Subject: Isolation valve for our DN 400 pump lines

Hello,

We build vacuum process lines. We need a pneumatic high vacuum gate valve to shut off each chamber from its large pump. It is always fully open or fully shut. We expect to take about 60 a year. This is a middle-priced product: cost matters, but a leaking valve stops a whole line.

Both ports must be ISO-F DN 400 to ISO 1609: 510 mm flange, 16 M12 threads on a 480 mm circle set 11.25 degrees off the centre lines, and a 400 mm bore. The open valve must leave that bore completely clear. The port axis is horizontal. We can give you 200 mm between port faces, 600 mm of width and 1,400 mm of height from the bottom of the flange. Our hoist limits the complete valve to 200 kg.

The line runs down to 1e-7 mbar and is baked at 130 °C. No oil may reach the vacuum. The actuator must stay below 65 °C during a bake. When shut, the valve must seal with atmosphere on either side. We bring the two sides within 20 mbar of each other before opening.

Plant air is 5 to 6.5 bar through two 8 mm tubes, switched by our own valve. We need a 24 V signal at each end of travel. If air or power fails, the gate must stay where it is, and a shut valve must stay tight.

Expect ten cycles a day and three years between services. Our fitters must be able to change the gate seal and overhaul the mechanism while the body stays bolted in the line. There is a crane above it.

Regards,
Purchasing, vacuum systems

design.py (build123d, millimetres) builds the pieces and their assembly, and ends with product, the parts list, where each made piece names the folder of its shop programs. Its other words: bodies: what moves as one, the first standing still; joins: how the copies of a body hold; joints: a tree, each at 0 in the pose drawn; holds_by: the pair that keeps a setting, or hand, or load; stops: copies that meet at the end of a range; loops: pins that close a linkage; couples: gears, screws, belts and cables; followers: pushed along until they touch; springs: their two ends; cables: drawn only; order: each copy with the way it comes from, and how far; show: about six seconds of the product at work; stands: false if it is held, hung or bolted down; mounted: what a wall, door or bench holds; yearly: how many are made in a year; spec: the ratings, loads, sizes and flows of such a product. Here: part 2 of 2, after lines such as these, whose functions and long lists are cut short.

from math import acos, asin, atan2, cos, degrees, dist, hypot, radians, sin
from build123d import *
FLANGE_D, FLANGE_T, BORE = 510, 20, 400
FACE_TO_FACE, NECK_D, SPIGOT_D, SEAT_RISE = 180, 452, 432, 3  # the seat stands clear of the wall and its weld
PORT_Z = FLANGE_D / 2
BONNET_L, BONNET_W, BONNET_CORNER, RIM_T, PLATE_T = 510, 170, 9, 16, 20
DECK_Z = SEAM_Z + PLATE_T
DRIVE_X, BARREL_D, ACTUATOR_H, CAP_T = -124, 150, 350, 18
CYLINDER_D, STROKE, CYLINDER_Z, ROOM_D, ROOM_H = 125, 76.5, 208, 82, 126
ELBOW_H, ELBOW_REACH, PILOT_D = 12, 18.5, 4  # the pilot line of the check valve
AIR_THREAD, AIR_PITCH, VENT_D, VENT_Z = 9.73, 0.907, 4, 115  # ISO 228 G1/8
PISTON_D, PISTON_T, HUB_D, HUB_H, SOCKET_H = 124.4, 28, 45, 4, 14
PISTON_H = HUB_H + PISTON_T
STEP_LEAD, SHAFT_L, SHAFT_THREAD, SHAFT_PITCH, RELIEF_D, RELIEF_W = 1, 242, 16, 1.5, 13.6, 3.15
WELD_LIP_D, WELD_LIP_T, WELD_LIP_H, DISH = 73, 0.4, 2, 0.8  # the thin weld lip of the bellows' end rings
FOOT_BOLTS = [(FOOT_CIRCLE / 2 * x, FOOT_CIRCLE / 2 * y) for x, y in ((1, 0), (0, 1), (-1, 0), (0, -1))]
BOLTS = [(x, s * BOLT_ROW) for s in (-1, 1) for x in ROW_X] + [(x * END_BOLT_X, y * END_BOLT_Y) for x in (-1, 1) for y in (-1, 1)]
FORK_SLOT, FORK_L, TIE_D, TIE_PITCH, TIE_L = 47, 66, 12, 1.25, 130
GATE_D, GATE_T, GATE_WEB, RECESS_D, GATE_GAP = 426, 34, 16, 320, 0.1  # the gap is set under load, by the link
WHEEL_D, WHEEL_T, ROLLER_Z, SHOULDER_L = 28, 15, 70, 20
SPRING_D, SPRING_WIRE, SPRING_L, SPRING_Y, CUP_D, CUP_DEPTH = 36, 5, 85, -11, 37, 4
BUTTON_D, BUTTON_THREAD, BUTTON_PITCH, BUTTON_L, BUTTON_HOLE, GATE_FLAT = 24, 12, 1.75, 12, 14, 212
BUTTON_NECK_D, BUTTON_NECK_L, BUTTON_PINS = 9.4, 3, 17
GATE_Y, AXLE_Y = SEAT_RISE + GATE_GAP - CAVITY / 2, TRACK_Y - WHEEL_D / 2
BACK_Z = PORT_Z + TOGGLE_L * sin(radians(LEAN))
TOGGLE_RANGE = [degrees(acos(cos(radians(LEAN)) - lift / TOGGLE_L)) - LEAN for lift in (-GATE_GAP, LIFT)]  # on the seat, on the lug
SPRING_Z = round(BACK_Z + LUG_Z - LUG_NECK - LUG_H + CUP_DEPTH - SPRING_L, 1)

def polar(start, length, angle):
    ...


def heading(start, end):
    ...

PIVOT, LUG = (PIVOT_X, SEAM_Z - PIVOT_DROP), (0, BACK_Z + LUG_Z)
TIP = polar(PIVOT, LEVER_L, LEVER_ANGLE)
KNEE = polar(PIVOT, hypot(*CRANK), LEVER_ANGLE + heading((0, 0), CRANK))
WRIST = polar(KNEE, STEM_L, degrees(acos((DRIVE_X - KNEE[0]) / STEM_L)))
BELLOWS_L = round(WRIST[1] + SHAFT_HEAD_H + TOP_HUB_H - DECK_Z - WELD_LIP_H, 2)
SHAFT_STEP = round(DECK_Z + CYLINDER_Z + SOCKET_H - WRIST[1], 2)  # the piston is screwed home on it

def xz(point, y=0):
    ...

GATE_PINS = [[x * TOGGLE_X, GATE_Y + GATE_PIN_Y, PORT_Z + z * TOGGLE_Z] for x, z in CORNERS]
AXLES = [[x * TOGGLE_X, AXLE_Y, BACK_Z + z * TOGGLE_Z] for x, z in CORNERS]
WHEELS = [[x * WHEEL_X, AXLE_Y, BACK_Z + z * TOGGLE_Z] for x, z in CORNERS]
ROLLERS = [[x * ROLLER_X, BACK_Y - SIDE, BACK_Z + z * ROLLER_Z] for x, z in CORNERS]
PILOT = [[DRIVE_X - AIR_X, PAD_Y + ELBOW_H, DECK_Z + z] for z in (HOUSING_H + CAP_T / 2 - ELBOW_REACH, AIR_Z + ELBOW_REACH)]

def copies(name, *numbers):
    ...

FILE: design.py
def made(name, material="stainless steel 304L", finish="stainless", **more):
    return {name: {"folder": name.lower().replace(" ", "_"), "material": material, "finish": finish, **more}}


def bought(name, part, material="stainless steel 316", finish="stainless", **more):
    return {name: {"bought": part, "material": material, "finish": finish, **more}}


def thread(male, d, pitch, start, end):
    return [{"male": male, "d": d, "pitch": pitch, "from": [0, 0, start], "to": [0, 0, end]}]


def put(names, way=None, travel=40, **more):
    return {"put": names if isinstance(names, list) else [names], **({"from": way, "travel": travel} if way else {}), **more}


def group(name, *steps):
    return {"group": name, "steps": list(steps)}


def pinned(n, way=(0, -1, 0)):
    return [put(f"Pin-{n}", way), put(f"Circlip-{n}", [-v for v in way], 5)]


def washers(*hubs):
    return [f"Thrust washer-{2 * n - side}" for n in hubs for side in (1, 0)]


def bushed(bushes, hubs, way):
    """The bushes are pressed in; a short dummy pin holds the washers until the true one pushes it out."""
    return [put(bushes, way), put(washers(*hubs)[1::2], way, 5), put(washers(*hubs)[::2], [-v for v in way], 5)]


def hinge(name, on, moves, at, axis, **more):
    return {"name": name, "type": "hinge", "on": on, "moves": moves, "at": at, "axis": axis, **more}


X, Y, Z, NX, NY, NZ = [1, 0, 0], [0, 1, 0], [0, 0, 1], [-1, 0, 0], [0, -1, 0], [0, 0, -1]
OUT = {1: X, 2: NX, 3: X, 4: NX}  # outward at each corner of the carriage
ALONG_LINK = xz(polar((0, 0), 1, heading(LUG, TIP)))
BACK_LINK = [-v for v in ALONG_LINK]
FKM = {"material": "rubber FKM", "finish": "black rubber"}
PEEK = {"material": "PEEK", "finish": "beige plastic"}
LINED = "stainless steel strip with sintered bronze and PTFE lining"
SIDE_BARS = ["Side bar left-1", "Side bar right-1"]
ALLOY, HARD = "aluminium 6061-T6", "stainless steel 17-4PH"

product = {
    "name": "Pneumatic high vacuum gate valve ISO-F 400",
    "yearly": 60,
    "pieces": {
        **made("Wall"), **made("Seat flange"), **made("Port flange"), **made("Side bar left"), **made("Side bar right"), **made("Bottom bar"), **made("Rib"),
        **made("Bonnet flange"), **made("Bonnet plate"), **made("Pivot block"), **made("Lever"), **made("Stem"),
        **made("Link fork"), **made("Link lug"), **made("Strongback"), **made("Toggle"), **made("Spring seat"),
        **made("Gate", threads=[{"male": False, "d": BUTTON_THREAD, "pitch": BUTTON_PITCH,
                                 "from": [0, -GATE_FLAT, -GATE_T / 2], "to": [0, BUTTON_HOLE - GATE_FLAT, -GATE_T / 2]}]),
        **made("Pin", HARD), **made("Axle", HARD), **made("Wheel", HARD), **made("Track shoe", HARD),
        **made("Stop button", **PEEK, threads=thread(True, BUTTON_THREAD, BUTTON_PITCH, BUTTON_NECK_L, BUTTON_L)),
        **made("Insulator", **PEEK), **made("Guide bush", "bronze CuSn12", "bronze"),
        **made("Gate spring", "stainless steel 304"),
        **made("Drive shaft", HARD, threads=thread(True, SHAFT_THREAD, SHAFT_PITCH, SHAFT_STEP + RELIEF_W, SHAFT_L)),
        **made("Bellows", "stainless steel 316L"), **made("Bellows base", "stainless steel 316L"), **made("Bellows top", "stainless steel 316L"),
        **made("Housing", ALLOY, "dark grey anodised"), **made("Cap", ALLOY, "dark grey anodised"),
        **made("Piston", ALLOY, "aluminium", threads=thread(False, SHAFT_THREAD, SHAFT_PITCH, SOCKET_H, PISTON_H)),
        **bought("Bonnet screw", "ISO4762 M10x35"), **bought("Foot screw", "ISO4762 M10x25", finish="blackened steel"),
        **bought("Pivot screw", "vented socket cap screw M8 x 20 for vacuum", grams=13, threads=thread(True, 8, 1.25, 0, -20)),
        **bought("Shoe screw", "ISO10642 M4x10"),
        **bought("Lug screw", "ISO4762 M8x30"), **bought("Cap screw", "ISO4762 M5x20"), **bought("Switch screw", "ISO4762 M3x12"),
        **bought("Tie rod", "stainless threaded rod DIN 976 M12 x 1.25, 130 long", grams=100, threads=thread(True, TIE_D, TIE_PITCH, 0, -TIE_L)),
        **bought("Link nut", "ISO4035 M12x1.25"), **bought("Piston nut", "ISO4035 M16x1.5"),
        **bought("Roller screw", "stainless shoulder screw 12 x 20, M10, ISO 7379", grams=42, threads=thread(True, 10, 1.5, -SHOULDER_L, -SHOULDER_L - 16)),
        **bought("Circlip", "stainless shaft circlip DIN 471 12 x 1", "stainless spring steel 301", grams=0.5, flexible=True),
        **bought("Shaft circlip", "stainless shaft circlip DIN 471 20 x 1.2", "stainless spring steel 301", grams=1.3, flexible=True),
        **bought("Bush", "wrapped composite bush 12 x 14 x 12", LINED, grams=3.7),
        **bought("Wheel bush", "wrapped composite bush 12 x 14 x 15", LINED, grams=4.6),
        **bought("Thrust washer", "PEEK washer 12.2 x 20 x 0.5", grams=0.13, **PEEK),
        **bought("Gate seal", "ORING 405x5.33", **FKM), **bought("Bonnet seal", "FKM O-ring 355 x 5.33", grams=47, **FKM),
        **bought("Base seal", "ORING 68x3.5", **FKM), **bought("Shaft seal", "ORING 16x2.5", **FKM), **bought("Rod seal", "ORING 19.5x3", **FKM),
        **bought("Piston seal", "ORING 115x5.3", **FKM), **bought("Cap seal", "ORING 120x3", **FKM),
        **bought("Guide ring", "split piston guide ring 125 x 122 x 6", "PTFE", "brown plastic", grams=8, flexible=True),
        **bought("Magnet", "bonded ferrite ring magnet 122 x 110 x 5", "ferrite", "black plastic", grams=40),
        **bought("Air fitting", "one-way flow control elbow G1/8, push-in for 8 mm tube, 10 bar", "brass", "nickel", grams=25,
                 threads=thread(True, AIR_THREAD, AIR_PITCH, 0, -6)),
        **bought("Check valve", "flow control elbow with pilot-operated check valve and hand bleed G1/8, push-in for 8 mm and 4 mm tube, 10 bar", "brass", "nickel",
                 grams=45, threads=thread(True, AIR_THREAD, AIR_PITCH, 0, -6)),
        **bought("Pilot elbow", "M5 swivel elbow for 4 mm air tube, 10 bar", "brass", "nickel", grams=5, threads=thread(True, 5, 0.8, 0, -4)),
        **bought("Reed switch", "reed switch 24 V 0.1 A with slotted lugs and built-in M8 plug", "PA6", "black plastic", grams=7),
    },
    "bodies": {  # pins and axles are free to turn in their holes; each is listed with the fork that carries it
        "frame": ["Wall-1"],
        "piston": ["Drive shaft-1", *copies("Shaft seal", 1, 2), "Bellows top-1", "Shaft circlip-1", "Piston-1", "Piston seal-1",
                   "Guide ring-1", "Magnet-1", "Piston nut-1", "Pin-4", "Circlip-4"],
        "stem": ["Stem-1", "Bush-4", *washers(4), "Pin-2", "Circlip-2"],
        "lever": ["Lever-1", *copies("Bush", 1, 2, 3), *washers(1, 2, 3)],
        "link": [*copies("Link fork", 1, 2), *copies("Link nut", 1, 2), "Tie rod-1", *copies("Pin", 3, 5), *copies("Circlip", 3, 5)],
        "carriage": ["Strongback-1", "Link lug-1", "Bush-5", *washers(5), *copies("Lug screw", 1, 2), *copies("Axle", *OUT),
                     *copies("Circlip", 10, 11, 12, 13), *copies("Roller screw", *OUT)],
        "gate": ["Gate-1", "Gate seal-1", "Stop button-1", "Spring seat-1", "Gate spring-1",
                 *copies("Pin", 6, 7, 8, 9), *copies("Circlip", 6, 7, 8, 9)],
        **{f"toggle {n}": [f"Toggle-{n}", *copies("Bush", n + 5, n + 9), *washers(n + 5, n + 9)] for n in OUT},
        **{f"wheel {n}": [f"Wheel-{n}", f"Wheel bush-{n}", *washers(n + 13)] for n in range(1, 9)},
    },
    "joins": [
        # TIG: the flanges continuous inside and stitched outside; the bars right through from their bevels, under an argon purge,
        # with the rails clamped on a gauge; ribs and spring seat stitched
        ["Seat flange-1", "Wall-1", "weld"], ["Port flange-1", "Wall-2", "weld"],
        *[[bar, wall, "weld"] for bar in (*SIDE_BARS, "Bottom bar-1", "Bonnet flange-1") for wall in copies("Wall", 1, 2)],
        *[[bar, end, "weld"] for bar in SIDE_BARS for end in ("Bottom bar-1", "Bonnet flange-1")],
        *[[f"Rib-{n + 1}", f"Wall-{n // 3 + 1}", "weld"] for n in range(6)],
        ["Spring seat-1", "Gate-1", "weld"],
        ["Bellows-1", "Bellows base-1", "weld"],  # by laser; so is its other end to the bellows top, which moves with the piston
        # wrapped bushes are sold oversize for an H7 bore and drawn as fitted
        *[[bush, eye, "press"] for bush, eye in zip(copies("Bush", *range(1, 14)), 3 * ["Lever-1"] + ["Stem-1", "Link lug-1"] + 2 * copies("Toggle", *OUT))],
        *[[f"Wheel bush-{n}", f"Wheel-{n}", "press"] for n in range(1, 9)],
        *[[bush, "Housing-1", "press"] for bush in copies("Guide bush", 1, 2)],
        ["Magnet-1", "Piston-1", "glue"],
        ["Gate seal-1", "Gate-1", "snap"],  # the cord is pushed in past the dovetail's lips
        ["Piston seal-1", "Piston-1", "snap"],  # stretched over the land, it floats in its groove
    ],
    "joints": [
        {"name": "piston", "type": "slide", "on": "frame", "moves": "piston", "at": xz(WRIST), "axis": Z, "range": [0, STROKE],
         "holds_by": "load"},  # open, air holds it, and the check valve keeps that in if the supply fails; shut, lever and link lock over centre
        hinge("stem", "piston", "stem", xz(WRIST), NY),
        hinge("lever", "frame", "lever", xz(PIVOT), NY),
        hinge("link", "lever", "link", xz(TIP), NY),
        {"name": "carriage", "type": "slide", "on": "frame", "moves": "carriage", "at": [0, AXLE_Y, BACK_Z], "axis": Z},
        hinge("toggle 1", "carriage", "toggle 1", AXLES[0], X, range=TOGGLE_RANGE),
        *[hinge(f"toggle {n}", "carriage", f"toggle {n}", AXLES[n - 1], X) for n in (2, 3, 4)],
        hinge("gate", "toggle 1", "gate", GATE_PINS[0], X),
        *[hinge(f"wheel {n}", "carriage", f"wheel {n}", at, X if n < 5 else Y) for n, at in enumerate(WHEELS + ROLLERS, 1)],
    ],
    "loops": [
        {"between": ["stem", "lever"], "at": xz(KNEE), "axis": Y},
        {"between": ["link", "carriage"], "at": xz(LUG), "axis": Y},
        *[{"between": [f"toggle {n}", "gate"], "at": GATE_PINS[n - 1], "axis": X} for n in (2, 3, 4)],
    ],
    "couples": [
        *[{"follows": f"wheel {n}", "drive": "carriage", "between": [f"Wheel-{n}", f"Track shoe-{n}"], "friction": True} for n in OUT],
        # no gearing: gate, toggles and strongback form a parallelogram
        {"follows": "gate", "drive": "toggle 1", "ratio": -1, "between": ["Pin-8", "Bush-8"]},
        *[{"follows": f"toggle {n}", "drive": "toggle 1", "ratio": 1, "between": [f"Bush-{n + 5}", f"Pin-{n + 5}"]} for n in (2, 3, 4)],
    ],
    "followers": [{"joint": "toggle 1", "between": ["Stop button-1", "Bottom bar-1"], "toward": 1}],
    "stops": [
        {"joint": "piston", "at": 0, "between": ["Piston-1", "Housing-1"]},
        {"joint": "piston", "at": STROKE, "between": ["Piston-1", "Cap-1"]},
        {"joint": "toggle 1", "at": TOGGLE_RANGE[0], "between": ["Gate-1", "Seat flange-1"]},
        {"joint": "toggle 1", "at": TOGGLE_RANGE[1], "between": ["Gate-1", "Link lug-1"]},
    ],
    "springs": [
        {"copy": "Gate spring-1", "from": ["gate", [0, SPRING_Y, SPRING_Z]], "to": ["carriage", [0, SPRING_Y, SPRING_Z + SPRING_L]]},
        {"copy": "Bellows-1", "from": ["frame", [DRIVE_X, 0, DECK_Z + WELD_LIP_H]], "to": ["piston", [DRIVE_X, 0, DECK_Z + WELD_LIP_H + BELLOWS_L]]},
    ],
    "cables": [{"d": PILOT_D, "finish": "black plastic", "through": [["frame", end, NZ] for end in PILOT]}],  # the pilot's air tube
    "order": [
        put("Wall-2"), put("Port flange-1", Y), put(SIDE_BARS, NY), put("Bottom bar-1", NY, 130),
        group("front wall", put("Wall-1"), put("Seat flange-1", NY)), put("@front wall", NY),
        put(copies("Rib", 1, 2, 3), NY), put(copies("Rib", 4, 5, 6), Y), put("Bonnet flange-1", Z),
        *[put(name, path=[[0, -14, 0], [-120 * OUT[n][0], 0, 0], [0, 150, 0]])  # by hand, through the rear port
          for n in OUT for name in (f"Track shoe-{n}", *copies("Shoe screw", 2 * n - 1, 2 * n))],
        *[group(f"wheel {n}", put(f"Wheel-{n}"), *bushed(f"Wheel bush-{n}", [n + 13], OUT.get(n, NY))) for n in range(1, 9)],
        *[group(f"toggle {n}", put(f"Toggle-{n}"), *bushed(copies("Bush", n + 5, n + 9), [n + 5, n + 9], OUT[n])) for n in OUT],
        group("lever", put("Lever-1"), *bushed(copies("Bush", 1, 2, 3), [1, 2, 3], NY)),
        group("link", put("Tie rod-1"), put("Link nut-1", BACK_LINK), put("Link nut-2", ALONG_LINK),
              put("Link fork-1", BACK_LINK), put("Link fork-2", ALONG_LINK)),
        group("lug", put("Link lug-1"), *bushed("Bush-5", [5], NY), put("@link", ALONG_LINK), *pinned(5)),
        group("carriage", put("Strongback-1"), put("@lug", NY), put(copies("Lug screw", 1, 2), Y),
              put([f"@wheel {n + 4}" for n in OUT], NY), put(copies("Roller screw", *OUT), NY)),
        group("gate", put("Gate-1"), put("Spring seat-1", Y), put("Stop button-1", NZ),
              put([f"@toggle {n}" for n in OUT], Y), *[step for n in OUT for step in pinned(n + 5, OUT[n])],
              put("Gate spring-1", Z), put("@carriage", Y, 90),
              *[step for n in OUT for step in (put(f"@wheel {n}", OUT[n]), put(f"Axle-{n}", OUT[n], 100), put(f"Circlip-{n + 9}", [-v for v in OUT[n]], 5))],
              put("Gate seal-1", NY)),
        group("shaft", put("Stem-1"), *bushed("Bush-4", [4], NY), put("Drive shaft-1", Z), *pinned(4), put("Shaft seal-1", Z, 230)),
        group("bellows", put("Bellows base-1"), put("Bellows-1", Z), put("Bellows top-1", Z)),
        group("housing", put("Housing-1"), put("Guide bush-1", NZ, 180), put("Rod seal-1", Z, 180), put("Guide bush-2", Z, 180),
              put("Check valve-1", Y), put(copies("Reed switch", 1, 2), Y), put(copies("Switch screw", 1, 2, 3, 4), Y)),
        group("piston", put("Piston-1"), put("Magnet-1", NZ), put("Piston seal-1", Z), put("Guide ring-1", Z)),
        group("cap", put("Cap-1"), put("Cap seal-1", NZ), put(["Air fitting-1", "Pilot elbow-1"], Y)),
        group("mechanism", put("Bonnet plate-1"), put("Pivot block-1", NZ), put(copies("Pivot screw", 1, 2), NZ),
              put("@shaft", NZ, 290), put("@lever", NZ, 80), *pinned(1), *pinned(2), put("Base seal-1", Z, 260), put("@bellows", Z, 260),
              put("Shaft circlip-1", Z, 220), put("Insulator-1", Z, 260), put("@housing", Z, 260),
              *[put(f"Foot screw-{n}", path=[[0, 0, 26], [x, y, 0]]) for n, (x, y) in enumerate(FOOT_BOLTS, 1)],
              put("Shaft seal-2", Z, 140), put("@piston", Z, 140), put("Piston nut-1", Z, 100), put("@cap", Z), put(copies("Cap screw", *range(1, 7)), Z),
              put("@gate", BACK_LINK, 60), *pinned(3)),
        # the mechanism goes in once on trial, and comes out again to have its link set
        put("Bonnet seal-1", Z), put("@mechanism", Z, 870), put(copies("Bonnet screw", *range(1, len(BOLTS) + 1)), Z),
    ],
    "show": [{"move": {"piston": STROKE}, "seconds": 3}, {"move": {"piston": 0}, "seconds": 3}],
    "stands": False,
    "mounted": ["Seat flange-1", "Port flange-1"],
    "spec": {
        "size": [BONNET_L, None, DECK_Z + ACTUATOR_H],
        "vacuum": [*copies("Wall", 1, 2), "Seat flange-1", "Port flange-1", *SIDE_BARS, "Bottom bar-1", "Bonnet flange-1",
                   "Bonnet plate-1", "Bellows base-1", "Bellows-1", "Bellows top-1", "Drive shaft-1", "Gate-1"],
        "mbar": 1e-8, "bake_c": 150,  # the body; the actuator, outside the jacket and on its insulator, stays under 60
        "volts": 24,  # the switches
        "work": [{"drive": "piston", "by": "fluid", "out": "carriage", "travel": 437, "newtons": 700, "rated": 7060}],  # at 6 bar; 1.5 times the weight that is lifted
        "loads": [{"in": "Housing-1", "bar": 6.9}, *[{"on": "Gate-1", "newtons": 13600, "way": way} for way in (Y, NY)]],
        "flows": [{"of": "vacuum", "bar": 1, "in": [0, 5 - FACE_TO_FACE / 2, PORT_Z], "out": [0, FACE_TO_FACE / 2 - 5, PORT_Z],
                   "open": {"piston": STROKE}, "shut": {"piston": 0}, "bore": BORE}],
        "mates": [["Seat flange-1", "ISO-F400 flange", [0, -FACE_TO_FACE / 2, PORT_Z], NY],
                  ["Port flange-1", "ISO-F400 flange", [0, FACE_TO_FACE / 2, PORT_Z], Y]],
    },
}
